**Hand-over after the visit to the museum-shop group**

They want a globe tellurium clock: a table clock with an earth globe that turns and a moon that goes round it, without a sun. Their buyers collect clocks and like to look after them. They expect 1,000 a year.

What the customer needs:

- The clock is wound by hand once a week and must still run if that is a day late, so eight days. Winding may take 0.6 N m at most.
- It stands near a wall. The owner mustn't have to lift it to wind it, and it mustn't tip while being wound with one hand.
- The movement is on view from the front and sides.
- Time of day can be read to five minutes. After adjustment the clock keeps within five minutes a week.
- The globe is at least 70 mm across and turns once a day, the way the earth does.
- The owner sets the moon by hand to its age. After that it may drift by half a day a year at most.
- The shops supply a round-topped glass dome: 156 mm outside, 150 mm inside, 275 mm high inside, 3 mm thick. Everything that stands on the base goes under it.
- The base is no more than 200 mm square, and the height with the dome on no more than 430 mm.
- The base also shows a bought digital clock insert with its own cell. Its body is 47 x 12.2 mm and 16 mm deep, with buttons behind. It must come out from the front without tools.
- A clockmaker must be able to take the movement out without breaking a glued joint.

It lives in heated rooms and should suit traditional furniture. Works cost should be about €420.

We would build it in our own clock and instrument shop. Remember that we have no reamer much under 2 mm, and that stone and glass are bought in ready cut.

**Design reasoning**

**What the dome leaves for globe and moon**

The glass is 75 mm in radius inside, so I work outward from the globe. A 78 mm globe leaves room for a 12 mm moon with its centre 46.7 mm from the globe's centre. That gives 1.65 mm to the globe and 1.85 mm to a meridian ring of 54.5 mm inner radius. A horizon ring round that ends at 67 mm. A 90 mm globe would push everything out by 6 mm, to 73 mm, and leave 2 mm to the glass when the dome is lowered by hand. The 78 mm globe stays.

The widest piece under the dome is then the deck that carries the globe's drive, 70.5 mm in radius. It clears the glass by 4.5 mm.

**A movement in view, under a heavy top**

A closed case would hide the movement. I stand the deck on four marble columns, 82 by 70 mm apart and 15.5 mm thick, and hang the movement from it. The front opening is 66.5 mm wide, and the movement's plates are 53 mm. An M4 steel rod runs through each column from the deck to the underside of the wooden base's top board. The rods clamp the stone, which therefore needs no threads or close fits.

**Winding beside a wall**

A key at the back keeps the front clear, but the owner has to reach it. I put the base on a swivel foot, so that the clock turns instead of being lifted.

The foot is 116 mm across. The marble, deck and top plate alone weigh about 1.32 kg, and 13.0 N x 58 mm = 0.75 N m holds the clock down against a winding torque of 0.6 N m. On top of the foot it rests at only 36 mm radius, where the same pieces give 0.47 N m, so a centre screw and washer keep it from lifting off.

Turning also settles the choice between pendulum and balance. A short pendulum would fit between the columns, but each turn would disturb it and it would need levelling. A balance wheel accepts both.

**Eight days from one spring**

The mainspring is 18 x 0.28 x 1,650 mm, in a barrel of 17.5 mm inner radius on an 8 mm core. Unwound, it makes (17.5 - 12.6) / 0.28 = 17.5 turns; wound, (12.8 - 4) / 0.28 = 31.4. That is nearly 14 turns, and I count on 13 after the hooks. A barrel that turns in 12 hours would need 16 for eight days. One that turns in 24 hours needs 8, so the gearing to the centre wheel is 80/10 x 60/20 = 24.

I estimate 0.47 N m at full wind. On the 28 mm key that is 17 N at each edge.

**An escapement this shop can make**

The train gives 72/8 x 64/8 x 56/8 = 504 turns of the escape wheel an hour. With 15 teeth that makes 15,120 beats, or 2.1 Hz at the balance. A 46 g mm² balance on a 0.008 N mm/rad hairspring swings at that rate. The balance is aluminium, 22.4 mm across, to keep it light enough to start by itself.

Jewelled pallets would need slots and setting by hand. I use two hardened steel pins, 0.51 mm thick, driven into 0.50 mm drilled holes. They are bought in steps of 0.01 mm and picked to fit, because we can't ream so small a hole. This also serves the cost.

The regulator swings 25 degrees each way. That moves the curb 3.2 mm along 218 mm of spring, and so changes the rate by about 0.7%, or 10 minutes a day.

**Reading time from a turning ring**

Marks on the globe's equator would be 245 / 288 = 0.85 mm apart for five minutes. A separate 125 mm ring gives 1.36 mm. It shares the globe's shaft, so one drive serves both, and it turns past a fixed pointer 0.9 mm away.

The setting arbor runs through the centre pinion and turns once an hour. A 12-leaf pinion drives a 48-tooth contrate wheel, and another 12-leaf pinion the 72-tooth day wheel: 4 x 6 = 24 hours, anticlockwise from above. A bowed washer couples the arbor to the centre pinion. It slips when the front knob is turned, so time, globe and moon are set together.

**The month**

From the day shaft, 59/12 x 60/10 gives 29.5 days. The true month is 29.53 days, so the moon gains about 0.031 x 12.4 = 0.38 day a year. A second slip washer lets the owner push the moon round alone. Its tube surrounds the 3 mm globe shaft.

**Materials and making at 1,000 a year**

- Plates, deck and flat rings are laser-cut brass, then drilled and gilded. Larger bearing holes are reamed. Bends keep an inner radius of one thickness.
- Gear wheels are laser-cut brass with hobbed teeth; the escape and contrate wheels' teeth are milled. Train arbors are tool steel, hardened, ground and polished. Pinions of 8 and 10 leaves have profile shift, because they have so few.
- Posts, feet, pedestal and barrel are turned brass.
- The four scrolled capitals are die-cast zinc. Turning can't make scrolls, and 4,000 a year can share one tool. Their sockets and cored tops have draft.
- The time ring is a 0.76 mm nickel silver strip, rolled and soldered to a carrier. This saves turning a 125 mm ring from solid.
- The base is routed board and veneered panels, mitred and glued. Stand and foot are moulded ABS with 2.5 mm walls.

Marble, glass globe, agate moon, mainspring, hairspring, jewel, pallet pins, standard screws and display are bought.

**Order of assembly**

The movement is built on its middle plate: balance frame, pillars, barrel and back plate, then the first wheels, front plate, fourth and escape wheels, balance, lever and bridge. It is hung under the deck, and the contrate drive is fitted. Day wheel, ring and globe shaft follow, then the top plate with moon gears and meridian ring. Columns, marble and the glued case go on the rods from below and are clamped. Plinth, stand and foot close the base. Moon, globe, horizon ring and display come last.

**Check against the brief**

- Eight days: the spring's turns suffice, 8 of about 13. To be tested for swing on the last day, which I estimate at 90 degrees.
- Winding torque: to be tested; estimate 0.47 N m against 0.6.
- No lifting: met. No tipping: 0.75 N m against 0.6 for the key's torque alone; with a side push from the hand as well, to be tested. The base's corners sweep a 252 mm circle, so it needs 37 mm free behind it.
- Movement on view: met. The 53 mm plates stand in the 66.5 mm front opening, and each side is open for 54.5 mm between the columns. Seen square from the side, a front column covers most of the balance.
- Time to five minutes: missed as drawn. The marks are there, but the 24 hour marks are alike and have no numerals. These must be added to the engraving. The gears also leave an estimated 4 minutes of play, so setting is finished forwards.
- Five minutes a week: to be tested, also between the coolest and warmest a heated room gets. The hairspring is self-compensating.
- Globe: met, 78 mm, one turn in 24 hours.
- Moon: the drift is met, 0.38 day a year by its gearing. It turns by hand, but setting it to its age is missed as drawn: the dial has degree marks and no scale of days. This must be added to the engraving.
- Dome: met, 4.5 mm clear at the side and 18.5 mm above. It must come off for winding and setting.
- Size: met, 178 mm square and 389.5 mm high with the dome.
- Display: to be tested. It is pulled out by the edge of its bezel, which stands only 0.91 mm proud of the panel, against the grip of a foam band. If fingers slip off, the bezel needs a lip to pull on.
- Service: met. With the foot off, a socket reaches the four rod nuts through 13 mm holes. Four screws and the contrate wheel's set screw then free the movement.
- Cost: not costed. Bought parts and shop hours must be added up against the €420 before release. Pin pallets, flat laser-cut pieces, the rolled ring and bought stone serve it.

Nothing is sealed, so the oil relies on the dome to keep dust out.

design.py (build123d, millimetres) builds the pieces and their assembly, and ends with product, the parts list, where each made piece names the folder of its shop programs. Its other words: bodies: what moves as one, the first standing still; joins: how the copies of a body hold; joints: a tree, each at 0 in the pose drawn; holds_by: the pair that keeps a setting, or hand, or load; stops: copies that meet at the end of a range; couples: gears, screws, belts and cables; followers: pushed along until they touch; springs: their two ends; order: each copy with the way it comes from, and how far; show: about six seconds of the product at work; set: formed after fitting; comes_out: pulls right out; pushed: stays until it is moved on; bends: pressed aside as the other moves; yearly: how many are made in a year; spec: the ratings, loads, sizes and flows of such a product. Part 1 of 3:

FILE: design.py
"""Eight-day globe clock with moon. The glass dome that its groove takes is left off."""
from math import acos, asin, atan2, cos, degrees, dist, pi, radians, sin, sqrt, tan
from typing import NamedTuple

from build123d import *


class Gear(NamedTuple):
    module: float
    teeth: int
    shift: float = 0
    angle: float = 20

    pitch = property(lambda g: g.module * g.teeth / 2)
    root = property(lambda g: g.pitch + g.module * (g.shift - 1.25))
    tip = property(lambda g: g.pitch + g.module * (1 + min(g.shift, 0.3)))  # small pinions are topped
    backlash = property(lambda g: 0.1 * g.module)


def polar(r, angle, about=(0, 0)):
    return about[0] + r * cos(radians(angle)), about[1] + r * sin(radians(angle))


def aim(a, b):
    return degrees(atan2(b[1] - a[1], b[0] - a[0]))


def between(a, ra, b, rb):
    """The point ra from a and rb from b, to the right of the way from a to b."""
    d = dist(a, b)
    return polar(ra, aim(a, b) - degrees(acos((ra**2 + d**2 - rb**2) / (2 * ra * d))), a)


def square(x, y):
    return [(x, y), (-x, y), (-x, -y), (x, -y)]


# Fits and stock thicknesses
TIGHT, PLAY, SHAKE = 0.03, 0.04, 0.1  # interference, running play, end shake a side
STAKE, SPREAD = 0.5, 0.6  # height of a lip that is staked over a wheel or plate, and what it adds to the diameter
DOWEL_HOLE = 1.98  # reamed for a 2 mm pin
ROD, ROD_TIGHT, ROD_FREE = 2.99, 2.97, 3.03  # ground arbor, and the reamed holes that grip it and bear it
FLAT_R, FLAT_W = 1.2, 3.2  # a set screw's flat on it: distance from the axis, and width
SINK = 0.5  # what a countersink adds to a pivot hole: it clears the pivot's root and holds its oil
LEAF, FOIL, THIN, LIGHT, WHEEL_T, PLATE_T, DECK_T, BACK_T, HEAVY = 0.38, 0.61, 0.76, 0.91, 1.21, 1.52, 2.28, 3.04, 4.76
TICK_W, TICK_DEEP, TICK_FOOT = 0.3, 0.3, 0.6  # a tick begins TICK_FOOT from its edge
WAVE_GAP, WAVE_FREE, WAVE_T = 0.6, 0.9, 0.15  # a bowed spring washer: its room, free height and thickness

# Swivel stand
STAND_W, STAND_Z, SKIRT_H, STAND_TOP, STAND_H, WALL, DRAFT = 165, 14.5, 19.5, 100, 51.5, 2.5, 1.5
FOOT_R, FOOT_TOP_R, FOOT_DISH, SWIVEL_D, SWIVEL_L = 58, 36, 1.2, 8, 10
STAND_SCREWS = [(44, 0), (0, 44), (-44, 0), (0, -44)]
SPANNER_HOLE = 13  # with the foot off, a socket reaches the tie rods' nuts through stand and plinth

# Wooden case
PLINTH_W, PLINTH_H, PLINTH_TOP, OVOLO_R, COVE_R, COVE_Z = 178, 12, 163, 4, 3.175, 7.5
MAT_W, FELT_T = 161, 1
CASE_W, CASE_H, PANEL_T = 153, 29, 12
CORNER_W, CORNER_T, CORNER_STEP = 10.5, 2.5, (2, 0.6)
BOARD_W, BOARD_T, BOARD_R, REBATE = 170, 5, 3, 4
SPIGOT_W = CASE_W - 2 * PANEL_T - 0.2  # the panels are glued round it
GROOVE_R, GROOVE_W, GROOVE_DEEP = 74, 5, 2.5
PLAQUE_OUT, PLAQUE_IN, PLAQUE_ARC = 79, 38.5, 84
PLAQUE_PINS = [(76.5, 76.5), (77, 42), (42, 77)]
NAILS, NAIL_HOLE = [p for pin in PLAQUE_PINS for p in square(*pin)], (0.95, 3.6)  # pilot holes
BEZEL, WINDOW, WINDOW_Z, LIP = (49, 14.5), (45.5, 10.5), 13, 2.5
DISPLAY, PANE_T = (47, 12.2, 16), 1  # an insert that is pulled out by its bezel to set it or change its cell
OPENING, OPENING_R = (DISPLAY[0] + 0.4, DISPLAY[1] + 0.4), 2
GRIP_AT, GRIP_W, GRIP_T, GRIP_ROOM = 5, 5, 1.5, 1  # the foam band that keeps it in the panel
PLINTH_SCREWS = [(x, y) for a, b in square(50, 70.5) for x, y in ((a, b), (b, a))]
PLINTH_Z = STAND_Z + STAND_H
CASE_Z = PLINTH_Z + PLINTH_H + FELT_T
BOARD_Z = CASE_Z + CASE_H
MARBLE_Z = BOARD_Z + BOARD_T

# Colonnade and drum
MARBLE_D, MARBLE_T = 140, 6.5
COLUMNS, COLUMN_D, COLUMN_H, SOCKET_D, SEAT_H, FOOT_H = square(41, 35), 15.5, 80, 16, 7, 10.4
CAPITAL_L, ABACUS_W, SCROLL_R, SCROLL_Y, BAND_L = 23, 18, 3.8, 8, 20.6
DECK_R, POST_D, POST_H, POSTS = 70.5, 5, 15.7, square(*polar(66, 25))
POST_STUD, POST_RELIEF = 4.2, 0.9
TOP_BEADS, BEAD_R, DIAL_R = [(70, 2), (68.9, HEAVY)], 1, 67.8  # radius and height of each bead
RING_R, RING_H, RING_TICKS, RING_TURN = 62.5, 13.4, (8.6, 4.6, 2.2), 85  # hour, quarter and five-minute ticks
POINTER_R, POINTER_W, POINTER_H, POINTER_FOOT, POINTER_SCREW, POINTER_EYE = 64.3, 8.5, 12.5, 13, 9.5, 4.6
FLOOR_Z = MARBLE_Z + MARBLE_T
DECK_Z = FLOOR_Z + COLUMN_H + 2 * SEAT_H
DRUM_Z = DECK_Z + DECK_T
TOP_Z = DRUM_Z + POST_H
PEDESTAL_Z = TOP_Z + HEAVY + FOIL

# Armillary, globe and moon
GLOBE_Z, GLOBE_R, CAP_R, CAP_T = 307.3, 39, 16, 0.46
GLOBE_WALL, POLE_HOLES = 2, (8, 4.5)
SEAT_Z, SET_SCREW_Z = GLOBE_Z - sqrt(GLOBE_R**2 - POLE_HOLES[0] ** 2 / 4), -3.4
RING_PIN_HOLE = 2.98  # reamed for the 3 mm pins between the rings
MERIDIAN_R, HORIZON_R, RING_TICK = (54.5, 60.7), (61.3, 67), (4.2, 2.2)
PEDESTAL_H, PEDESTAL_BORE, PEDESTAL_SCREWS = 13.8, 6, [(0, 6.4), (0, -6.4)]  # bore and screws
SOLE, TOES, TOE_HOLE, TOE_HEAD = MERIDIAN_R[1] - 0.6, (-5.5, 5.5), 5, (4, 2.1)  # the ring's flat toes, their screws and counterbores
SLOT_Z = GLOBE_Z - SOLE - PEDESTAL_Z
MOON_D, MOON_ORBIT, MOON_Z, MOON_TURN = 12, 46.3, 313, -28
WIRE_D, WIRE_Z, WIRE_R, WIRE_START = 1.2, 259, 40, 3.3
COLLAR_H, TUBE_D, TUBE_TOP = 7, 5, 262.5
TUBE_SEAT, TUBE_RELIEF = 6, (3.4, 26)  # the globe shaft bears only in the top of the tube

# Movement, as seen from the front: the setting arbor is (0, 0), and h runs forward from the middle plate
MOVEMENT_Y, MOVEMENT_Z = -20, 149
PLATE_X, PLATE_FOOT, PILLAR_D, FRONT_GAP, BACK_GAP, BRIDGE_GAP = 26.5, -28.4, 5, 14.5, 23, 10
PILLARS = [(-22, 24.5), (17.3, 35), (22, -23.5), (-22, -23.5)]
BRIDGE_POSTS = [(-22, 0), (22, 0), (5.7, 19)]
FRONT_H = FRONT_GAP + PLATE_T
BRIDGE_H = FRONT_H + BRIDGE_GAP
BACK_H = -PLATE_T - BACK_GAP - BACK_T
PLATE_TOP, FLANGE, BACK_FLANGE = DECK_Z - MOVEMENT_Z, 12, 12  # the movement hangs from the deck by flanges of two plates
HANGERS, BACK_HANGERS = ([(x, h) for x in (-18, 18)] for h in (7, BACK_H - 6.5))

# Train: the barrel turns in 24 hours, the centre wheel in one
BARREL_WHEEL, INTER_PINION = Gear(0.5, 80, -0.5), Gear(0.5, 10, 0.5)
INTER_WHEEL, CENTRE_PINION = Gear(0.4, 60), Gear(0.4, 20)
CENTRE_WHEEL, THIRD_WHEEL, FOURTH_WHEEL = Gear(0.3, 72, -0.5), Gear(0.3, 64, -0.5), Gear(0.3, 56, -0.5)
TRAIN_PINION = Gear(0.3, 8, 0.5)
CENTRE, BARREL, ESCAPE = (0, 0), (21, 11), (-3.5, 9.3)
INTER = between(CENTRE, INTER_WHEEL.pitch + CENTRE_PINION.pitch, BARREL, BARREL_WHEEL.pitch + INTER_PINION.pitch)
FOURTH = polar(FOURTH_WHEEL.pitch + TRAIN_PINION.pitch, 188, ESCAPE)
THIRD = between(FOURTH, THIRD_WHEEL.pitch + TRAIN_PINION.pitch, CENTRE, CENTRE_WHEEL.pitch + TRAIN_PINION.pitch)
PIVOT_HOLE, FINE_HOLE, PIVOT_PLAY, PIVOT_L, ARBOR_D, SEAT_D = 1, 0.65, 0.05, 1.5, 1.8, 2
INTER_WHEEL_H, CENTRE_WHEEL_H, THIRD_WHEEL_H, FOURTH_WHEEL_H, ESCAPE_WHEEL_H, LEVER_H = 4.6, 7, 12, 19.8, 22, 22.8
INTER_LEAVES, CENTRE_PINION_L, CENTRE_BORE, CENTRE_SEAT, COLLAR_L, COLLAR_BORE = (-5.2, -1.6), 3.5, 4, 5.5, 2.2, 3.175
CLUTCH_H = (CENTRE_WHEEL_H - CENTRE_PINION_L, CENTRE_WHEEL_H + WHEEL_T + STAKE + WAVE_GAP)  # shoulders that stop the collars, and so set the clutch
KNOB_H, KNOB_STUD, KNOB_RELIEF, KNOB_HOLE = BRIDGE_H + PLATE_T + SHAKE, 4.2, (1.9, 0.9), 6

# Barrel and winding
BARREL_H, BARREL_L, BARREL_R, BARREL_WALL, BARREL_FACE, LID_D, CORE_D, JOURNAL_D = -24, 21.8, 19, 1.5, 2.5, 36, 8, 6
SPRING_W, SPRING_T, HOOK_H = 18, 0.28, BARREL_H + BARREL_L / 2  # 0.47 N m when wound; eight days use 8 of its 13 turns
HOOK_NECK, HOOK_HEAD, CORE_HOOK = (2.7, 0.4), (4, 0.35), (2.5, 0.3)  # diameter and height: the barrel's headed hook, and the arbor's undercut one
SQUARE, RATCHET_HUB = 4.3, (8.5, 3)
PIPE_H, PIPE_D, PIPE_L, PIPE_BORE, CROSS_PIN = BACK_H - 0.3, 9, 43, 12, 7  # lengths from the pipe's face
KEY, KEY_SLOT = (28, 13), (1.59, 6)

# Ratchet and click, behind the front plate
RATCHET_TEETH, RATCHET_R, RATCHET_ROOT, RATCHET_T, RATCHET_H = 15, 6.9, 5.4, 1.9, 12.4
CLICK, CLICK_TAIL, CLICK_SCREW, CLICK_ANGLE = (19.7, 20.3), (14, 16.2), (22.7, 35.5), 54  # its nose meets the ratchet at this angle
CLICK_PIVOT, CLICK_WIRE, CLICK_EYE, CLICK_END, CLICK_LEG, CLICK_WASHER = 2.7, 0.6, 1.5, 2, 19, 0.3
CLICK_BACK = polar(RATCHET_R + 1.2, CLICK_ANGLE, BARREL)  # where its spring bears
CLICK_SPRING_TURN = aim(CLICK_SCREW, CLICK_BACK) - degrees(asin((CLICK_EYE - CLICK_WIRE / 2) / dist(CLICK_SCREW, CLICK_BACK)))

# Pin-pallet escapement: its teeth, pallets, fork and bearings
ESCAPE_TEETH, LOCK_R, HEEL_R, ESCAPE_ROOT, PALLET_R = 15, 7, 7.5, 5.8, 7.22  # 0.27 of lock at the drop, 0.47 at the banking
PIN_D, CURB_HOLE, PALLET_HOLE, DRIVEN, STAFF_PIVOT, STAFF_HOLE = 0.8, 1, 0.5, 0.01, 0.6, 0.65  # the lever's pins are graded, and picked to drive so much tight
LEVER, LEVER_SHAKE = (ESCAPE[0], ESCAPE[1] + 9), 0.05
PALLETS = [polar(PALLET_R, a, (0, ESCAPE[1] - LEVER[1])) for a in (48, 132)]  # three and a half teeth apart, so that both have 14 degrees of draw
STEM_W, FORK_Y, FORK_SLOT, FORK_GAP, HORN, IMPULSE_R, BANKING = 2.2, 7.7, 0.95, 1.35, (0.7, 1), 1.6, 7
FORK_FLOOR, FORK_R = IMPULSE_R + 0.8, 0.42  # the milled slot ends so far from the staff, in round corners
PALLET_L, GUARD_Y, GUARD_L, SAFETY_D, CRESCENT = 2, 6.3, 5, 1.6, (0.9, 1)  # the guard pin passes the staff only through its crescent
BALANCE_H, BALANCE_R, BALANCE_RIM = 18, 11.2, 1.8
FRAME_Y, FRAME_H, FRAME_W, FRAME_SCREWS, FRAME_PINS = 22, 21, 7, [(-22.5, 35), (5, 35)], [(-17, 35), (-0.5, 35)]
STAFF_Z, ROLLER_Z, BALANCE_Z, HAIRSPRING_Z, STAFF_L, IMPULSE_L = 0.8, 4.5, 6, 10.7, 17.2, 3.5  # the first above the frame, the rest on the staff
HAIR_R, HAIR_T, HAIR_W, HAIR_PITCH, STUD_R, REGULATE = 7.3, 0.065, 0.4, 0.4, 9.5, 25  # 2.1 Hz, with 218 mm of spring up to the curb
STUD_HOLE, STUD_HEAD, WEDGE_D, BUSH_D, BUSH_H, CURB_L = 0.65, 3, 0.52, 4.1, PLATE_T + WAVE_GAP + 1, 10.5
STUD_HOLE_Z = STAFF_Z + HAIRSPRING_Z - FRAME_H
CURB_PINS = [polar(HAIR_R - 0.5, -98), polar(HAIR_R + 0.5, -82)]
BALANCE_AT = (LEVER[0], MOVEMENT_Y - BALANCE_H, MOVEMENT_Z + FRAME_Y)

CROWN_PINION = Gear(0.6, 12, 0, 25)
CROWN = Gear(CROWN_PINION.module * cos(radians(25)) / cos(radians(30)), 48, 0, 30)  # vee teeth of the same base pitch
DRIVE_PINION, DAY_WHEEL, LAY_WHEEL = Gear(0.6, 12, 0.3), Gear(0.6, 72, -0.3), Gear(0.6, 59, -0.3)
LAY_PINION, MOON_WHEEL = Gear(0.6, 10, 0.5), Gear(0.6, 60)
UPRIGHT, LAY = (0, DRIVE_PINION.pitch + DAY_WHEEL.pitch), (DRIVE_PINION.pitch + LAY_WHEEL.pitch, 0)
CROWN_H, CROWN_HUB, CROWN_DISH, CROWN_TIP, CROWN_GAP, CROWN_RIM = 7.5, 4, 2.2, 0.6, 1, 1  # its gap is measured on the pitch plane
CROWN_Z = MOVEMENT_Z - CROWN.pitch * CROWN_PINION.teeth / CROWN.teeth + CROWN_TIP - CROWN_H
CROWN_APEX = CROWN_H - CROWN_TIP - CROWN_GAP / 2 / tan(radians(CROWN.angle))
CROWN_PINION_L, CROWN_PINION_HUB = UPRIGHT[1] - CROWN.pitch + 2 - MOVEMENT_Y + BACK_H - SHAKE, (5.5, 4)
CROWN_PINION_H = BACK_H - SHAKE - CROWN_PINION_L
BRACKET_W, BRACKET_H, BRACKET_SCREWS = 18, 14, [(-5, -20), (5, -20)]
RING_Z, DAY_Z, CARRIER_Z, PINION_L, LAY_Z, MOON_WHEEL_Z, HUB_D = 0.8, 1.8, 4.6, 3.7, 7.9, 10.8, 6
PINION_Z = CARRIER_Z + WHEEL_T + STAKE
UPRIGHT_L, SHAFT_L, SHAFT_Z, BALL_D = 84, 61, -6, 2.5
TUBE_Z, UPRIGHT_Z = PINION_Z + PINION_L, 0.2 + PINION_L - UPRIGHT_L
SETTING_FLAT, UPRIGHT_FLAT, SHAFT_FLAT = CROWN_PINION_H - CROWN_PINION_HUB[1] / 2, CROWN_Z + CROWN_HUB / 2 - DRUM_Z - UPRIGHT_Z, SEAT_Z + SET_SCREW_Z - DRUM_Z - SHAFT_Z

FRONT_HOLES = [(PILLARS + [CENTRE], ROD_FREE), (BRIDGE_POSTS, 3), ([CLICK], SEAT_D + TIGHT), ([CLICK_SCREW], 2), ([THIRD], 2.6), ([FOURTH], 3.9)]
MIDDLE_HOLES = [(PILLARS, ROD_FREE), ([CENTRE], 3.8), ([BARREL, INTER], 7), (FRAME_SCREWS, 2.9), (FRAME_PINS, DOWEL_HOLE)]
BACK_HOLES = [(PILLARS, 3.1), ([CENTRE], ROD_FREE), ([BARREL], JOURNAL_D), (BRACKET_SCREWS, 3)]
BRIDGE_HOLES = [(BRIDGE_POSTS, 4), ([CENTRE], 3.8)]
DECK_HOLES = [([CENTRE], HUB_D), ([UPRIGHT], ROD_FREE), (COLUMNS, 4), (POSTS, 3.4), ([(x, MOVEMENT_Y - h) for x, h in HANGERS + BACK_HANGERS], 3)]
TOP_HOLES = [([CENTRE], TUBE_D + TIGHT), (POSTS, 3), ([LAY], SEAT_D), ([(0, POINTER_SCREW - POINTER_R)], 2.5)]

# Pivot holes: places, diameter, and 1 if the arbor stands in front of the plate. Their countersinks
FRONT_PIVOTS = [([ESCAPE, LEVER], FINE_HOLE, 1), ([INTER], SEAT_D, -1), ([BARREL], 4, -1)]
MIDDLE_PIVOTS, BACK_PIVOTS = [([THIRD, FOURTH], PIVOT_HOLE, 1)], [([INTER], SEAT_D, 1)]
BRIDGE_PIVOTS = [([THIRD, FOURTH], PIVOT_HOLE, -1), ([ESCAPE, LEVER], FINE_HOLE, -1)]

UP, DOWN = (Align.CENTER, Align.CENTER, Align.MIN), (Align.CENTER, Align.CENTER, Align.MAX)


# Sketches and features that several pieces share

def steps(*rows, start=0, bore=0):
    """Half section of a turned piece from rows of (diameter, height at which it ends). Its ends are chamfered, and slight steps are lead-in cones."""
    points = [(rows[0][0] / 2, start)]
    for (d, z), (following, _) in zip(rows, rows[1:]):
        cone = 0.4 if abs(following - d) < 0.5 else 0
        points += [(d / 2, z - cone * (following > d)), (following / 2, z + cone * (following < d))]
    points.append((rows[-1][0] / 2, rows[-1][1]))
    with BuildSketch() as section:
        Polygon((bore / 2, start), *points, (bore / 2, rows[-1][1]), align=None)
        for end in (points[0], points[-1]):
            chamfer(section.vertices().sort_by_distance((*end, 0))[0], 0.2 if end[0] > 0.8 else 0.1)
    return Plane.XZ * section.sketch.face()


def teeth(gear):
    """Involute outline, with a tooth on +X."""
    angle = radians(gear.angle)
    base = gear.pitch * cos(angle)
    thick = gear.module * (pi / 2 + 2 * gear.shift * tan(angle)) - gear.backlash

    def half(r):
        roll = acos(min(1, base / r))
        return degrees(thick / (2 * gear.pitch) + tan(angle) - angle - tan(roll) + roll)

    low, foot = max(base, gear.root), half(gear.root)
    with BuildLine() as tooth:
        for side in (-1, 1):
            ThreePointArc(*[polar(r, side * half(r)) for r in (low, (low + gear.tip) / 2, gear.tip)])
            if low > gear.root:
                Line(polar(gear.root, side * foot), polar(low, side * foot))
        CenterArc((0, 0), gear.tip, -half(gear.tip), 2 * half(gear.tip))
        CenterArc((0, 0), gear.root, foot, 360 / gear.teeth - 2 * foot)
    return Face(Wire([e.rotate(Axis.Z, 360 * k / gear.teeth) for k in range(gear.teeth) for e in tooth.edges()]))


def cut_teeth(gear, low, high):
    gaps = Face(Wire.make_circle(gear.tip + 1), [teeth(gear).outer_wire()])
    extrude(Pos(0, 0, low) * gaps, high - low, dir=(0, 0, 1), mode=Mode.SUBTRACT)


def crossings(hub, rim, spokes, width):
    """The windows between a wheel's spokes."""
    with BuildSketch() as windows:
        Circle(rim)
        Circle(hub, mode=Mode.SUBTRACT)
        with PolarLocations(0, spokes):
            Rectangle(rim + 1, width, align=(Align.MIN, Align.CENTER), mode=Mode.SUBTRACT)
        fillet(windows.vertices(), 0.3)
    return windows.sketch


def wheel(gear, bore, thickness=WHEEL_T):
    with BuildPart() as part:
        with BuildSketch():
            add(teeth(gear))
            add(crossings(bore / 2 + 1.8, gear.root - 0.6 - 2.5 * gear.module, 5, 4 * gear.module + 0.2), mode=Mode.SUBTRACT)
            Circle(bore / 2, mode=Mode.SUBTRACT)
        extrude(amount=thickness)
    return part.part


def ticks(inner, lengths, count=180, every=5):
    """A scale of degrees, as lines that run outward from a radius."""
    return [(polar(inner, 360 * k / count), polar(inner + lengths[k % every > 0], 360 * k / count)) for k in range(count)]


def engrave(lines, top):
    marks = [Location(((a[0] + b[0]) / 2, (a[1] + b[1]) / 2, top), aim(a, b)) for a, b in lines]
    boxes = [Box(dist(*line), TICK_W, 2 * TICK_DEEP, mode=Mode.PRIVATE) for line in lines]
    add([mark * box for mark, box in zip(marks, boxes)], mode=Mode.SUBTRACT)


def drill(places, d, depth=None, point=True):
    """Holes down the z of each place: through, or blind to a depth with the drill's point below it."""
    with Locations(*places):
        Hole(d / 2, depth) if depth is None else Cylinder(d / 2, depth, align=DOWN, mode=Mode.SUBTRACT)
        if depth and point:
            with Locations((0, 0, -depth)):
                Cone(0, d / 2, 0.3 * d, align=DOWN, mode=Mode.SUBTRACT)


def under(x=0, y=0, z=0):
    return Location((x, y, z), (180, 0, 0))


def pivot_holes(rows, low, high):
    """Through a plate that lies between two heights, countersunk on the arbor's side."""
    for places, d, side in rows:
        with Locations(*[(*p, high) if side > 0 else under(*p, low) for p in places]):
            CounterSinkHole(d / 2, (d + SINK) / 2, counter_sink_angle=90)


def flat(z):
    """For a set screw that comes from +Y."""
    with Locations((0, FLAT_R, z)):
        Box(4, 2, FLAT_W, align=(Align.CENTER, Align.MIN, Align.CENTER), mode=Mode.SUBTRACT)


def spiral(radii, thickness):
    """A strip wound in half circles that cross the x axis at these radii, from -X through -Y."""
    xs = [r * (-1) ** (k + 1) for k, r in enumerate(radii)]
    with BuildSketch() as strip:
        with BuildLine():
            for k, (a, b) in enumerate(zip(xs, xs[1:])):
                for side in (-0.5, 0.5):
                    CenterArc(((a + b) / 2, 0), abs(a - b) / 2 + side * thickness, 180 * (k + 1), 180)
            for x in (xs[0], xs[-1]):
                Line((x - thickness / 2, 0), (x + thickness / 2, 0))
        make_face()
    return strip.sketch


def bent(points, thickness):
    """Section of a strip whose outside runs through points and turns left, bent to an inner radius of one thickness."""
    with BuildSketch() as section:
        with BuildLine():
            outside = FilletPolyline(*points, radius=2 * thickness)
            offset(outside, thickness, side=Side.LEFT)
        make_face()
    return section.sketch

# Stand

def make_stand():
    ledge, slope = SKIRT_H - 2, STAND_W - 8
    with BuildPart() as stand:
        extrude(Face.make_rect(STAND_W, STAND_W), SKIRT_H, taper=DRAFT)
        extrude(Pos(0, 0, ledge) * Face.make_rect(slope + 3.8, slope + 3.8), 2, taper=-DRAFT, mode=Mode.SUBTRACT)  # leaves a rim
        extrude(Face.make_rect(STAND_W - 2 * WALL, STAND_W - 2 * WALL), ledge - WALL, taper=DRAFT, mode=Mode.SUBTRACT)
        for inset, mode in ((0, Mode.ADD), (WALL, Mode.SUBTRACT)):
            for z, width in ((ledge, slope), (STAND_H, STAND_TOP)):
                with BuildSketch(Plane.XY.offset(z - inset)):
                    Rectangle(width - inset, width - inset)
            loft(mode=mode)
        fillet(stand.edges().filter_by(lambda e: e.is_interior), 1)
        with Locations(under(z=STAND_H)):
            Cone(SWIVEL_D / 2 + 0.05, SWIVEL_D / 2 - 0.15, SWIVEL_L + WALL, align=UP)  # the foot turns on it
            Cone(1.35, 1.47, SWIVEL_L + WALL, align=UP, mode=Mode.SUBTRACT)
        fillet(stand.edges().filter_by(GeomType.CIRCLE).filter_by_position(Axis.Z, STAND_H - WALL - 0.1, STAND_H - 0.1), 1)
        drill(STAND_SCREWS, 3.4)
        drill(COLUMNS, SPANNER_HOLE)
    return stand.part


def make_stand_foot():
    top, bore = PLINTH_Z - WALL, SWIVEL_D / 2 + 0.2
    with BuildPart() as foot:
        with BuildSketch(Plane.XZ) as section:
            Polygon((FOOT_R, 0), (FOOT_R, WALL), (FOOT_TOP_R, top), (FOOT_TOP_R - 6, top), (FOOT_TOP_R - 7, top - FOOT_DISH), (bore, top - FOOT_DISH),
                    (bore + 0.15, top - SWIVEL_L + 0.3), (bore + 2, top - SWIVEL_L + 0.3), (bore + 2.2, top - FOOT_DISH - WALL), (FOOT_TOP_R - 6, top - FOOT_DISH - WALL),
                    (FOOT_TOP_R - 5, top - WALL), (FOOT_TOP_R - 1.8, top - WALL), (FOOT_R - WALL, 2), (FOOT_R - WALL + 0.1, 0), align=None)
            fillet(section.vertices().filter_by(lambda v: v.X > bore + 1 and v.Y > top - 2 * WALL), 1.2)
        revolve()
    return foot.part


# Case

def make_plinth():
    half, top = PLINTH_W / 2, PLINTH_TOP / 2
    with BuildPart() as plinth:
        with BuildSketch(Plane.XZ):
            with BuildLine() as edge:
                ovolo = JernArc((half, COVE_Z - OVOLO_R), (0, 1), OVOLO_R, 90)
                cove = CenterArc((top + COVE_R, COVE_Z + COVE_R), COVE_R, 180, 90)
                Line(ovolo @ 1, cove @ 1)
                Polyline(cove @ 0, (top, PLINTH_H), (0, PLINTH_H), (0, 0), (half, 0), ovolo @ 0)
            make_face()
            mirror(about=Plane.YZ)
        extrude(amount=half, both=True)
        add(plinth.part.rotate(Axis.Z, 90), mode=Mode.INTERSECT)
        with Locations(*[under(*p) for p in PLINTH_SCREWS]):
            CounterSinkHole(1.7, 3.1, counter_sink_angle=90)
        drill([under(*p) for p in STAND_SCREWS], 2.1, 9.5)
        drill(COLUMNS, SPANNER_HOLE)
    return plinth.part


def make_mat():
    with BuildPart() as mat:
        with BuildSketch():
            RectangleRounded(MAT_W, MAT_W, 1.5)
            with Locations(*COLUMNS):
                Circle(SPANNER_HOLE / 2, mode=Mode.SUBTRACT)
            with Locations(*PLINTH_SCREWS):
                Circle(2, mode=Mode.SUBTRACT)
        extrude(amount=FELT_T)
    return mat.part


def make_panel():
    """Mitred at both ends; its show face is y = 0."""
    half = CASE_W / 2
    with BuildPart() as panel:
        with BuildSketch():
            Polygon((-half, 0), (half, 0), (half - PANEL_T, PANEL_T), (PANEL_T - half, PANEL_T), align=None)
        extrude(amount=CASE_H)
        drill([under(x, y + half) for x, y in PLINTH_SCREWS if y < PANEL_T - half], 2.1, 17)
    return panel.part


def make_front_panel():
    with BuildPart() as panel:
        add(make_panel())
        with BuildSketch(Plane.XZ), Locations((0, WINDOW_Z)):
            RectangleRounded(*OPENING, OPENING_R)
        extrude(amount=-PANEL_T, mode=Mode.SUBTRACT)
    return panel.part


def make_corner_post():
    """It covers a mitre; its outer corner is the origin."""
    w, t, (step, deep) = CORNER_W, CORNER_T, CORNER_STEP
    with BuildPart() as post:
        with BuildSketch():
            Polygon((0, 0), (w - step, 0), (w - step, deep), (w, deep), (w, t), (t, t), (t, w), (deep, w), (deep, w - step), (0, w - step), align=None)
        extrude(amount=CASE_H)
    return post.part


def make_top_board():
    with BuildPart() as board:
        Box(BOARD_W, BOARD_W, BOARD_T, align=UP)
        fillet(board.edges().group_by(Axis.Z)[-1], BOARD_R)
        Box(SPIGOT_W, SPIGOT_W, REBATE, align=DOWN)
        with BuildSketch(Plane.XY.offset(BOARD_T)):
            Circle(GROOVE_R + GROOVE_W)
            Circle(GROOVE_R, mode=Mode.SUBTRACT)
        extrude(amount=-GROOVE_DEEP, mode=Mode.SUBTRACT)
        drill(COLUMNS, 4.5)
        drill([(*p, BOARD_T) for p in NAILS], *NAIL_HOLE)
    return board.part


def make_groove_liner():
    with BuildPart() as liner:
        Cylinder(GROOVE_R + GROOVE_W - 0.2, FELT_T, align=UP)
        Hole(GROOVE_R + 0.2)
    return liner.part


def make_plaque():
    with BuildPart() as plaque:
        with BuildSketch():
            with Locations((PLAQUE_IN, PLAQUE_IN)):
                Rectangle(PLAQUE_OUT - PLAQUE_IN, PLAQUE_OUT - PLAQUE_IN, align=Align.MIN)
            Circle(PLAQUE_ARC, mode=Mode.SUBTRACT)
        extrude(amount=FOIL)
        drill(PLAQUE_PINS, 1.1)
    return plaque.part


def make_bezel():
    with BuildPart() as bezel:
        with BuildSketch():
            Rectangle(*BEZEL)
            Rectangle(*WINDOW, mode=Mode.SUBTRACT)
        extrude(amount=LIGHT)
    return bezel.part


def make_pane():
    with BuildPart() as pane:
        Box(WINDOW[0] - 0.2, WINDOW[1] - 0.2, PANE_T, align=UP)
    return pane.part


# Colonnade and drum

def make_column_foot():
    with BuildPart() as foot:
        with BuildSketch(Plane.XZ):
            with BuildLine():
                torus = CenterArc((10.6, 3), 3, -90, 180)
                cove = RadiusArc((10.2, 7.2), (9.4, 9), 2.5)
                lip = RadiusArc((9.4, FOOT_H - 0.8), (8.6, FOOT_H), -0.8)
                Polyline(torus @ 1, (10.2, 6), cove @ 0)
                Line(cove @ 1, lip @ 0)
                Polyline(lip @ 1, (SOCKET_D / 2, FOOT_H), (SOCKET_D / 2, SEAT_H), (2.25, SEAT_H), (2.25, 0), torus @ 0)
            make_face()
        revolve()
    return foot.part


def make_capital():
    """Ionic; z = 0 is the column's top, and the scrolls face along x."""
    with BuildPart() as capital:
        with BuildSketch(Plane.YZ):
            with Locations((SCROLL_Y, 0), (-SCROLL_Y, 0)):
                Circle(SCROLL_R)
            with Locations((0, SCROLL_R - 1)):
                Rectangle(ABACUS_W, SEAT_H - SCROLL_R + 1, align=(Align.CENTER, Align.MIN))
        extrude(amount=CAPITAL_L / 2, both=True)
        Box(BAND_L, 2 * SCROLL_Y, SCROLL_R, align=UP)
        with Locations(under()):
            Cone(9.5, 9.2, 2.6, align=UP)
            Cone(SOCKET_D / 2, SOCKET_D / 2 + 0.2, SCROLL_R, align=UP, mode=Mode.SUBTRACT)
        fillet(capital.edges(Select.LAST).group_by(Axis.Z)[-1], 0.4)
        with Locations(*[(x, y, 1.4) for x in (-BAND_L / 2, BAND_L / 2) for y in (-2.4, 0, 2.4)]):
            Sphere(1)  # eggs between the scrolls
        for turn in (0, 180):
            with BuildSketch(Plane.YZ.rotated((0, 0, turn)).offset(CAPITAL_L / 2)):
                with Locations((SCROLL_Y, 0)):
                    add(spiral([0.6, 1.3, 2, 2.7, 2.9], 0.6))
                mirror(about=Plane.YZ)
            extrude(amount=-0.5, mode=Mode.SUBTRACT)
        with BuildSketch(Plane.XY.offset(SEAT_H)):
            RectangleRounded(BAND_L - 4, ABACUS_W - 4, 2)
        extrude(amount=2.5 - SEAT_H, taper=3, mode=Mode.SUBTRACT)  # cored out
        fillet(capital.edges(Select.LAST).group_by(Axis.Z)[0], 0.8)
        drill([(0, 0)], 4.5)
    return capital.part


def make_deck():
    with BuildPart() as deck:
        Cylinder(DECK_R, DECK_T, align=UP)
        for places, d in DECK_HOLES:
            drill(places, d)
    return deck.part


def make_post():
    with BuildPart() as post:
        revolve(steps((POST_D, POST_H), (2.3, POST_H + POST_RELIEF), (3, POST_H + POST_STUD)))
        drill([under()], 3, 7)
    return post.part


def make_top_plate():
    with BuildPart() as plate:
        for radius, height in TOP_BEADS:
            Cylinder(radius, height, align=UP)
            fillet(plate.edges().sort_by(Axis.Z)[-1], BEAD_R)
        for places, d in TOP_HOLES:
            drill(places, d)
        with Locations(*[under(*p) for p in PEDESTAL_SCREWS]):
            CounterSinkHole(1.35, 2.85, counter_sink_angle=90)
    return plate.part


DIAL_TICKS = ticks(DIAL_R - 1, (-6, -2))
HORIZON_TICKS = ticks(HORIZON_R[0] + TICK_FOOT, RING_TICK, 288, 4)
MERIDIAN_TICKS = [t for t in ticks(MERIDIAN_R[0] + TICK_FOOT, RING_TICK) if t[0][1] > 0 or abs(t[0][0]) > 6]
TIME_TICKS = [RING_TICKS[(k % 12 > 0) + (k % 3 > 0)] for k in range(288)]


def make_compass_dial():
    with BuildPart() as dial:
        Cylinder(DIAL_R, FOIL, align=UP)
        drill([(0, 0)], PEDESTAL_BORE)
        drill(PEDESTAL_SCREWS, 2.9)
        engrave(DIAL_TICKS, FOIL)
    return dial.part


def make_time_ring():
    with BuildPart() as ring:
        Cylinder(RING_R, RING_H, align=UP)
        Hole(RING_R - THIN)
        marks = [Box(2 * TICK_DEEP, TICK_W, length, align=UP, mode=Mode.PRIVATE) for length in TIME_TICKS]
        add([Rot(0, 0, 360 * (k + 0.5) / len(marks)) * Pos(RING_R, 0, TICK_FOOT) * m for k, m in enumerate(marks)], mode=Mode.SUBTRACT)
    return ring.part


def make_carrier():
    rim = RING_R - THIN - 0.05
    with BuildPart() as carrier:
        with BuildSketch():
            Circle(rim)
            add(crossings(10, rim - 3.5, 4, 5), mode=Mode.SUBTRACT)
        extrude(amount=WHEEL_T)
        drill([(0, 0)], HUB_D)
    return carrier.part


def make_pointer():
    """The origin is its outer corner, under the top plate."""
    half = POINTER_W / 2
    with BuildPart() as pointer:
        extrude(Plane.YZ * bent([(POINTER_FOOT, 0), (0, 0), (0, -POINTER_H)], LIGHT), half, both=True)
        with BuildSketch(Plane.XZ):
            Polygon((-half, 0), (-half, -3), (-2.2, -5), (-0.2, -POINTER_H), (0.2, -POINTER_H), (2.2, -5), (half, -3), (half, 0), align=None)
        extrude(amount=-POINTER_FOOT, mode=Mode.INTERSECT)
        with BuildSketch(Plane.XZ), Locations((0, -0.4)):
            SlotOverall(7.6, POINTER_EYE, rotation=90)
        extrude(amount=-3, mode=Mode.SUBTRACT)
        drill([(0, POINTER_SCREW)], 2.7)
    return pointer.part


# Armillary, globe and moon

def make_pedestal():
    beads = [(14.2, 1.2, 2), (11.6, 3.7, 1.6), (9.2, 7, 1), (7.6, 9.6, 1), (5.9, PEDESTAL_H - 1, 1)]  # radius, height and size of each
    with BuildPart() as pedestal:
        for radius, z, size in beads:
            Cylinder(radius, z + size, align=UP)
            fillet([e for e in pedestal.edges().filter_by(GeomType.CIRCLE) if abs(e.radius - radius) < 1e-6 and e.center().Z > z], size)
        with Locations((0, 0, SLOT_Z)):
            Box(30, HEAVY + 0.1, PEDESTAL_H, align=UP, mode=Mode.SUBTRACT)
        drill([(0, 0)], PEDESTAL_BORE)
        drill([under(*p) for p in PEDESTAL_SCREWS], 2.5, 6)
        with Locations(*[under(x) for x in TOES]):
            CounterBoreHole(1.1, TOE_HEAD[0] / 2, TOE_HEAD[1])
    return pedestal.part


def make_meridian_ring():  # open below, where its toes are screwed down in the pedestal's slot
    inner, outer = MERIDIAN_R
    with BuildPart() as ring:
        with BuildSketch():
            Circle(outer)
            Circle(inner, mode=Mode.SUBTRACT)
            with Locations((0, -outer)):
                Rectangle(PEDESTAL_BORE, 20, mode=Mode.SUBTRACT)
                Rectangle(30, 2 * (outer - SOLE), mode=Mode.SUBTRACT)
            with Locations((0, PEDESTAL_Z + PEDESTAL_H - GLOBE_Z)):
                Rectangle(7.4, 10, align=(Align.CENTER, Align.MIN), mode=Mode.SUBTRACT)
        extrude(amount=HEAVY)
        engrave(MERIDIAN_TICKS, HEAVY)
        drill([Plane((s * outer, 0, HEAVY / 2), z_dir=(s, 0, 0)).location for s in (-1, 1)], RING_PIN_HOLE, 4.6)
        drill([Plane((0, inner - 0.1, HEAVY / 2), z_dir=(0, -1, 0)).location], 1.55, 3.3)
        drill([Location((x, -SOLE, HEAVY / 2), (90, 0, 0)) for x in TOES], 2, TOE_HOLE)
    return ring.part


def make_horizon_ring():
    with BuildPart() as ring:
        Cylinder(HORIZON_R[1], HEAVY, align=UP)
        Hole(HORIZON_R[0])
        engrave(HORIZON_TICKS, HEAVY)
        drill([Location((0, 0, HEAVY / 2), (0, 90, 0))], RING_PIN_HOLE)
    return ring.part


def make_polar_cap():
    """Hollow side up, with the globe's pole at the origin."""
    with BuildPart() as cap:
        with BuildSketch(Plane.XZ), Locations((0, GLOBE_R)):
            Circle(GLOBE_R + CAP_T)
            Circle(GLOBE_R, mode=Mode.SUBTRACT)
            Polygon((0, 0), (0, -2 * GLOBE_R), (2 * CAP_R, -2 * sqrt(GLOBE_R**2 - CAP_R**2)), align=None, mode=Mode.INTERSECT)
        revolve()
        drill([(0, 0)], POLE_HOLES[1])
    return cap.part


def make_pole_bush():
    with BuildPart() as bush:
        revolve(steps((POLE_HOLES[1] - 0.1, 0), (6.5, 0.8), start=-3, bore=1.6))
    return bush.part


def make_globe_seat():
    with BuildPart() as seat:
        revolve(steps((7, -1.5), (11, 0), (POLE_HOLES[0] - 0.1, 2.5), start=-5.5, bore=ROD_FREE))
        drill([Location((0, -3.5, SET_SCREW_Z), (90, 0, 0))], 2, 3, False)
    return seat.part


def make_moon_collar():
    """The wire's level is z = 0."""
    half = COLLAR_H / 2
    with BuildPart() as collar:
        with BuildSketch(Plane.XZ):
            with BuildLine():
                lower = RadiusArc((4.8, -half), (6, 1.2 - half), -1.2)
                upper = RadiusArc((6, half - 1.2), (4.8, half), -1.2)
                Polyline(lower @ 1, (6, -1), (5.3, -1), (5.3, 1), (6, 1), upper @ 0)
                Polyline(upper @ 1, ((TUBE_D + TIGHT) / 2, half), ((TUBE_D + TIGHT) / 2, -half), lower @ 0)
            make_face()
        revolve()
        drill([Location((6, 0, 0), (0, 90, 0))], WIRE_D + 0.05, 4)
        drill([Location((-6, 0, 0), (0, -90, 0))], 2, 4, False)  # for its set screw
    return collar.part


def make_moon_wire():
    with BuildPart() as wire:
        with BuildLine(Plane.XZ):
            FilletPolyline((WIRE_START, 0), (MOON_ORBIT, 0), (MOON_ORBIT, MOON_Z - WIRE_Z), radius=WIRE_R)
        with BuildSketch(Plane.YZ.offset(WIRE_START)):
            Circle(WIRE_D / 2)
        sweep()
    return wire.part


# Plates. Their z is the movement's h

def make_front_plate():
    x, foot = PLATE_X, PLATE_FOOT
    with BuildPart() as plate:
        with BuildSketch():
            Polygon((-x, foot), (x, foot), (x, 38.5), (8.7, 38.5), (8.7, 25.5), (2.2, 25.5), (2.2, 17), (-17.8, 17), (-17.8, 28), (-x, 28), align=None)
            with Locations(LEVER):
                Circle(2.5)
            for centre, size in (((0, -16), (36, 8.5)), ((13.3, 15.5), (6, 13))):
                with Locations(centre):
                    RectangleRounded(*size, 0.5, mode=Mode.SUBTRACT)
        extrude(amount=PLATE_T)
        for places, d in FRONT_HOLES:
            drill(places, d)
        pivot_holes(FRONT_PIVOTS, 0, PLATE_T)
    return plate.part


def make_middle_plate():
    with BuildPart() as plate:
        extrude(Plane.YZ * bent([(PLATE_FOOT, -PLATE_T), (PLATE_TOP, -PLATE_T), (PLATE_TOP, FLANGE)], PLATE_T), PLATE_X, both=True)
        for places, d in MIDDLE_HOLES:
            drill(places, d)
        pivot_holes(MIDDLE_PIVOTS, -PLATE_T, 0)
        drill([Location((x, PLATE_TOP, h), (-90, 0, 0)) for x, h in HANGERS], 3.4, PLATE_T, False)
    return plate.part


def make_back_plate():
    with BuildPart() as plate:
        extrude(Plane.YZ * bent([(PLATE_TOP, -BACK_FLANGE), (PLATE_TOP, BACK_T), (PLATE_FOOT, BACK_T)], BACK_T), PLATE_X, both=True)
        for places, d in BACK_HOLES:
            drill(places, d)
        pivot_holes(BACK_PIVOTS, 0, BACK_T)
        drill([Location((x, PLATE_TOP, h - BACK_H), (-90, 0, 0)) for x, h in BACK_HANGERS], 3.4, BACK_T, False)
    return plate.part


def make_pillar():
    with BuildPart() as pillar:
        revolve(steps((3, 0), (PILLAR_D, FRONT_GAP), (3, FRONT_H + 3), start=-6))
    return pillar.part


def make_rear_pillar():
    with BuildPart() as pillar:
        revolve(steps((PILLAR_D, BACK_GAP)))
        drill([under(), (0, 0, BACK_GAP)], 3, 7)
    return pillar.part


def make_bridge():
    left, right, top = BRIDGE_POSTS
    boss, crown, lean = 4.2, 12.3, 49.5
    with BuildPart() as bridge:
        with BuildSketch():
            with BuildLine():
                arch = ThreePointArc(polar(boss, lean, right), (0, crown), polar(boss, 180 - lean, left))
                Line(arch @ 0, arch @ 1)
            make_face()
            SlotCenterToCenter(dist(left, right), 2 * boss)
            with BuildLine():
                window = ThreePointArc((18, 0.3), (0, 7), (-18, 0.3))
                Line(window @ 0, window @ 1)
            make_face(mode=Mode.SUBTRACT)
            Circle(3.8)
            with Locations(top):
                Circle(3.5)
                Rectangle(5.4, 9, align=(Align.CENTER, Align.MAX))
                Rectangle(dist(top, LEVER), 2.2, rotation=aim(top, LEVER), align=(Align.MIN, Align.CENTER))  # the arm under the lever cock
            with Locations(LEVER):
                Circle(1.6)
        extrude(amount=PLATE_T)
        for places, d in BRIDGE_HOLES:
            drill(places, d)
        pivot_holes(BRIDGE_PIVOTS, 0, PLATE_T)
    return bridge.part


def make_bridge_post():
    with BuildPart() as post:
        revolve(steps((3 + SPREAD, -PLATE_T), (3 + TIGHT, 0), (5.5, BRIDGE_GAP), (4 - PLAY, BRIDGE_GAP + 1.4), start=-PLATE_T - STAKE))
        drill([(0, 0, BRIDGE_GAP + 1.4)], 2.5, 7)
    return post.part


def make_lever_cock():
    """An end plate: the lever's pivot runs in the bridge, and its tip bears here."""
    reach = dist(BRIDGE_POSTS[2], LEVER)
    with BuildPart() as cock:
        with BuildSketch():
            Circle(2.8)
            Rectangle(reach, 2.2, align=(Align.MIN, Align.CENTER))
            with Locations((reach, 0)):
                Circle(2.1)
        extrude(amount=LIGHT)
        drill([(0, 0)], 2.8)
    return cock.part



BARREL_TURN = aim(BARREL, INTER)

BARREL_HOOK = Rot(0, 0, -BARREL_TURN) * Location((0, -BARREL_R, HOOK_H - BARREL_H), (90, 0, 0))


def make_barrel():
    with BuildPart() as barrel:
        revolve(steps((2 * BARREL_R, BARREL_L - BARREL_FACE), (2 * BARREL_WHEEL.tip, BARREL_L), bore=JOURNAL_D))
        cut_teeth(BARREL_WHEEL, BARREL_L - BARREL_FACE, BARREL_L)
        drill([under()], 2 * (BARREL_R - BARREL_WALL), BARREL_L - BARREL_WALL, False)
        drill([under()], LID_D, BARREL_WALL, False)
        drill([BARREL_HOOK], SEAT_D, 2, False)
    return barrel.part


def make_barrel_lid():
    with BuildPart() as lid:
        revolve(steps((10, 0), (LID_D + 0.08, BARREL_WALL), start=-0.4, bore=JOURNAL_D))
    return lid.part


def make_barrel_hook():
    """Riveted through the barrel's wall, whose outside is z = 0. The spring's eye goes over the head and draws in under it."""
    wall = -BARREL_WALL - 0.04
    neck = wall - HOOK_NECK[1]
    with BuildPart() as hook:
        revolve(steps((HOOK_HEAD[0], neck), (HOOK_NECK[0], wall), (SEAT_D + TIGHT, 0), (SEAT_D + SPREAD, STAKE), start=neck - HOOK_HEAD[1]))
    return hook.part


def make_arbor_hook():
    """Pressed in up to its undercut head, which is as high as the spring is thick."""
    shank, (head, height) = (SEAT_D + 0.02) / 2, CORE_HOOK
    with BuildPart() as hook:
        with BuildSketch(Plane.XZ):
            Polygon((0, -5), (shank - 0.2, -5), (shank, -4.6), (shank, 0), (head / 2, height - 0.05), (head / 2, height), (0, height), align=None)
        revolve()
    return hook.part


def make_barrel_arbor():
    journal, core = JOURNAL_D - PLAY, BARREL_L / 2 - BARREL_WALL - 2 * SHAKE
    with BuildPart() as arbor:
        revolve(steps((journal, HOOK_H - core), (CORE_D, HOOK_H + core), (journal, FRONT_GAP - SHAKE), (4 - PLAY, FRONT_H + 0.8), start=PIPE_H - PIPE_BORE))
        with BuildSketch(Plane.XY.offset(RATCHET_H - RATCHET_HUB[1])):
            Circle(CORE_D / 2)
            Rectangle(SQUARE, SQUARE, mode=Mode.SUBTRACT)
        extrude(amount=FRONT_GAP, mode=Mode.SUBTRACT)
        for h, d in ((HOOK_H, SEAT_D), (PIPE_H - CROSS_PIN, DOWEL_HOLE)):
            drill([Location((0, 0, h), (90, 0, 0))], d)
    return arbor.part


def make_ratchet():
    pitch = 360 / RATCHET_TEETH
    with BuildPart() as ratchet:
        with BuildSketch() as outline:
            Polygon(*[polar(r, CLICK_ANGLE + k * pitch) for k in range(RATCHET_TEETH) for r in (RATCHET_R, RATCHET_ROOT)], align=None)
            fillet([v for v in outline.vertices() if dist((v.X, v.Y), CENTRE) < RATCHET_R - 0.1], 0.42)
        extrude(amount=RATCHET_T)
        Cylinder(RATCHET_HUB[0] / 2, RATCHET_HUB[1], align=DOWN)
        with BuildSketch():
            RectangleRounded(SQUARE + 0.1, SQUARE + 0.1, 0.3)
        extrude(amount=RATCHET_HUB[1], both=True, mode=Mode.SUBTRACT)
    return ratchet.part


def make_key_pipe():
    """It carries the key out behind the columns."""
    with BuildPart() as pipe:
        revolve(steps((PIPE_D, 0), start=-PIPE_L))
        drill([(0, 0)], JOURNAL_D, PIPE_BORE + 1.1)
        drill([Location((0, 0, -CROSS_PIN), (90, 0, 0))], 2.05)
        with Locations((0, 0, -PIPE_L)):
            Box(2 * PIPE_D, *KEY_SLOT, align=UP, mode=Mode.SUBTRACT)
    return pipe.part


def make_click():
    """Drawn in the movement's frame. Its tail is pressed through the plate's window to let the spring down, and then stops on the ratchet."""
    boss = 2.3
    nose = polar(RATCHET_ROOT + 0.65, CLICK_ANGLE + 0.4, BARREL)
    rest, knee = polar(RATCHET_R + 0.02, CLICK_ANGLE + 360 / RATCHET_TEETH, BARREL), polar(RATCHET_R + 1.4, 126, BARREL)
    with BuildPart() as click:
        with BuildSketch():
            Polygon(nose, CLICK_BACK, polar(boss + 0.6, 50, CLICK), polar(boss + 0.6, 115, CLICK), CLICK_TAIL, knee, polar(boss, -95, CLICK), rest, align=None)
            with Locations(CLICK):
                Circle(boss)
        extrude(amount=PLATE_T)
        drill([CLICK], CLICK_PIVOT + 0.2)
    return click.part


def make_click_stud():
    with BuildPart() as stud:
        revolve(steps((4.2, -PLATE_T - 0.3), (CLICK_PIVOT, 0), (SEAT_D + 2 * TIGHT, PLATE_T), (SEAT_D + SPREAD, PLATE_T + STAKE), start=-PLATE_T - 1.2))
    return stud.part


def make_click_spring():
    with BuildPart() as spring:
        with BuildLine():
            leg = Line((CLICK_LEG, CLICK_EYE), (0, CLICK_EYE))
            eye = JernArc(leg @ 1, leg % 1, CLICK_EYE, 180)
            Line(eye @ 1, (CLICK_END, -CLICK_EYE))
        with BuildSketch(Plane(leg @ 0, z_dir=leg % 0)):
            Circle(CLICK_WIRE / 2)
        sweep()
    return spring.part


def make_key():
    with BuildPart() as key:
        with BuildSketch():
            RectangleRounded(*KEY, 6, align=(Align.CENTER, Align.MAX))
        extrude(amount=PLATE_T)
    return key.part


# Train

def pivoted(rows, low, high, hole=PIVOT_HOLE):
    """Half section of an arbor with a pivot in the plate below low and in the plate above high."""
    low, high, pivot = low + SHAKE, high - SHAKE, hole - PIVOT_PLAY
    return steps((pivot, low), *rows, (ARBOR_D, high), (pivot, high + PIVOT_L), start=low - PIVOT_L)


def make_intermediate_arbor():
    pivot, low, high = SEAT_D - PLAY, -PLATE_T - BACK_GAP + SHAKE, FRONT_GAP - SHAKE
    with BuildPart() as arbor:
        revolve(steps((pivot, low), (4, INTER_LEAVES[0]), (2 * INTER_PINION.tip, INTER_LEAVES[1]), (4, INTER_WHEEL_H), (3 + TIGHT, INTER_WHEEL_H + 2), (2.8, high),
                      (pivot, high + 1.6), start=low - 1.6))
        cut_teeth(INTER_PINION, *INTER_LEAVES)
    return arbor.part


def make_centre_pinion():
    with BuildPart() as pinion:
        revolve(steps((2 * CENTRE_PINION.tip, 0), (CENTRE_SEAT + TIGHT, WHEEL_T), (CENTRE_SEAT + SPREAD, WHEEL_T + STAKE), start=-CENTRE_PINION_L, bore=CENTRE_BORE))
        cut_teeth(CENTRE_PINION, -CENTRE_PINION_L, 0)
    return pinion.part


def make_third_arbor():
    with BuildPart() as arbor:
        revolve(pivoted([(ARBOR_D, CENTRE_WHEEL_H - 1), (2 * TRAIN_PINION.tip, THIRD_WHEEL_H), (SEAT_D + TIGHT, THIRD_WHEEL_H + 1.5)], 0, BRIDGE_H))
        cut_teeth(TRAIN_PINION, CENTRE_WHEEL_H - 1, THIRD_WHEEL_H)
    return arbor.part


def make_fourth_arbor():
    with BuildPart() as arbor:
        revolve(pivoted([(ARBOR_D, THIRD_WHEEL_H - 1), (2 * TRAIN_PINION.tip, FOURTH_WHEEL_H), (SEAT_D + TIGHT, FOURTH_WHEEL_H + 1.5)], 0, BRIDGE_H))
        cut_teeth(TRAIN_PINION, THIRD_WHEEL_H - 1, FOURTH_WHEEL_H)
    return arbor.part


def make_escape_arbor():
    with BuildPart() as arbor:
        revolve(pivoted([(ARBOR_D, FOURTH_WHEEL_H - 1), (2 * TRAIN_PINION.tip, ESCAPE_WHEEL_H), (SEAT_D + TIGHT, ESCAPE_WHEEL_H + 0.8)], FRONT_H, BRIDGE_H, FINE_HOLE))
        cut_teeth(TRAIN_PINION, FOURTH_WHEEL_H - 1, ESCAPE_WHEEL_H)
    return arbor.part


def make_intermediate_wheel():
    return wheel(INTER_WHEEL, 3, PLATE_T)


def make_centre_wheel():
    return wheel(CENTRE_WHEEL, CENTRE_SEAT)


def make_third_wheel():
    return wheel(THIRD_WHEEL, SEAT_D)


def make_fourth_wheel():
    return wheel(FOURTH_WHEEL, SEAT_D)


def make_setting_arbor():
    """Knob and crown pinion come off it, so that the plates can be parted."""
    (back, front), seat = CLUTCH_H, COLLAR_BORE + TIGHT
    with BuildPart() as arbor:
        revolve(steps((ROD, back - COLLAR_L), (seat, back), (CENTRE_BORE - PLAY, front), (seat, front + COLLAR_L), (ROD, KNOB_H),
                      (KNOB_RELIEF[0], KNOB_H + KNOB_RELIEF[1]), (2.5, KNOB_H + KNOB_STUD), start=CROWN_PINION_H - CROWN_PINION_HUB[1] - 1))
        flat(SETTING_FLAT)
    return arbor.part


def make_clutch_collar():
    with BuildPart() as collar:
        revolve(steps((7.4, COLLAR_L), bore=COLLAR_BORE))
    return collar.part


def make_knob():
    with BuildPart() as knob:
        revolve(steps((5.5, 4), (9.5, 7.7)))
        drill([under()], 2.5, KNOB_HOLE)  # screwed against the arbor's shoulder
    return knob.part


# Escapement

def make_escape_wheel():
    tooth = [(ESCAPE_ROOT, -9), (HEEL_R, -6.3), (LOCK_R, 0), (ESCAPE_ROOT, -3.3)]  # back, impulse face, locking face with draw
    with BuildPart() as escape:
        with BuildSketch() as outline:
            Polygon(*[polar(r, a + 360 * k / ESCAPE_TEETH) for k in range(ESCAPE_TEETH) for r, a in tooth], align=None)
            fillet([v for v in outline.vertices() if dist((v.X, v.Y), CENTRE) < ESCAPE_ROOT + 0.1], 0.42)
            add(crossings(2, ESCAPE_ROOT - 0.7, 4, 0.8), mode=Mode.SUBTRACT)
        extrude(amount=LEAF)
        drill([(0, 0)], SEAT_D)
    return escape.part


def make_lever():
    """Its pins are driven in flush, and it is pressed against its arbor's shoulder. The fork's horns guard it while the crescent passes."""
    top, axis = FORK_Y + THIN, BALANCE_H - LEVER_H
    side = [(HORN[0], axis + HORN[1]), (FORK_SLOT / 2, axis + FORK_GAP), (FORK_SLOT / 2, axis + FORK_FLOOR)]
    with BuildPart() as lever:
        with BuildSketch():
            Circle(1.9)
            for pallet in PALLETS:
                SlotCenterPoint((pallet[0] / 2, pallet[1] / 2), pallet, 1.5)
        extrude(amount=THIN)
        extrude(Plane.YZ * bent([(top, axis + HORN[1]), (top, THIN), (0, THIN)], THIN), STEM_W / 2, both=True)
        with BuildSketch(Plane.XZ.offset(-top)) as slot:
            Polygon(*side, *[(-x, z) for x, z in side[::-1]], align=None)
            fillet(slot.vertices().group_by(Axis.Y)[-1], FORK_R)
        extrude(amount=THIN, mode=Mode.SUBTRACT)
        drill([(0, 0)], SEAT_D)
        drill(PALLETS + [(0, GUARD_Y)], PALLET_HOLE)
    return lever.part


def make_lever_arbor():
    pivot, low, face = FINE_HOLE - PIVOT_PLAY, FRONT_H + LEVER_SHAKE, LEVER_H + THIN
    with BuildPart() as arbor:
        revolve(steps((pivot, low), (ARBOR_D, LEVER_H), (SEAT_D + TIGHT, face), (2.8, face + 0.8), (ARBOR_D, BRIDGE_H - 0.3),
                      (pivot, BRIDGE_H + PLATE_T - LEVER_SHAKE), start=low - PIVOT_L))
    return arbor.part


BANKING_W = STEM_W / cos(radians(BANKING)) + 2 * (FRAME_Y + PLATE_T - LEVER[1]) * tan(radians(BANKING))
BANKING_H, COCK_H = (21.5, 25.5), BALANCE_H + 4  # where the banking prongs begin and end, and the upper arm's end
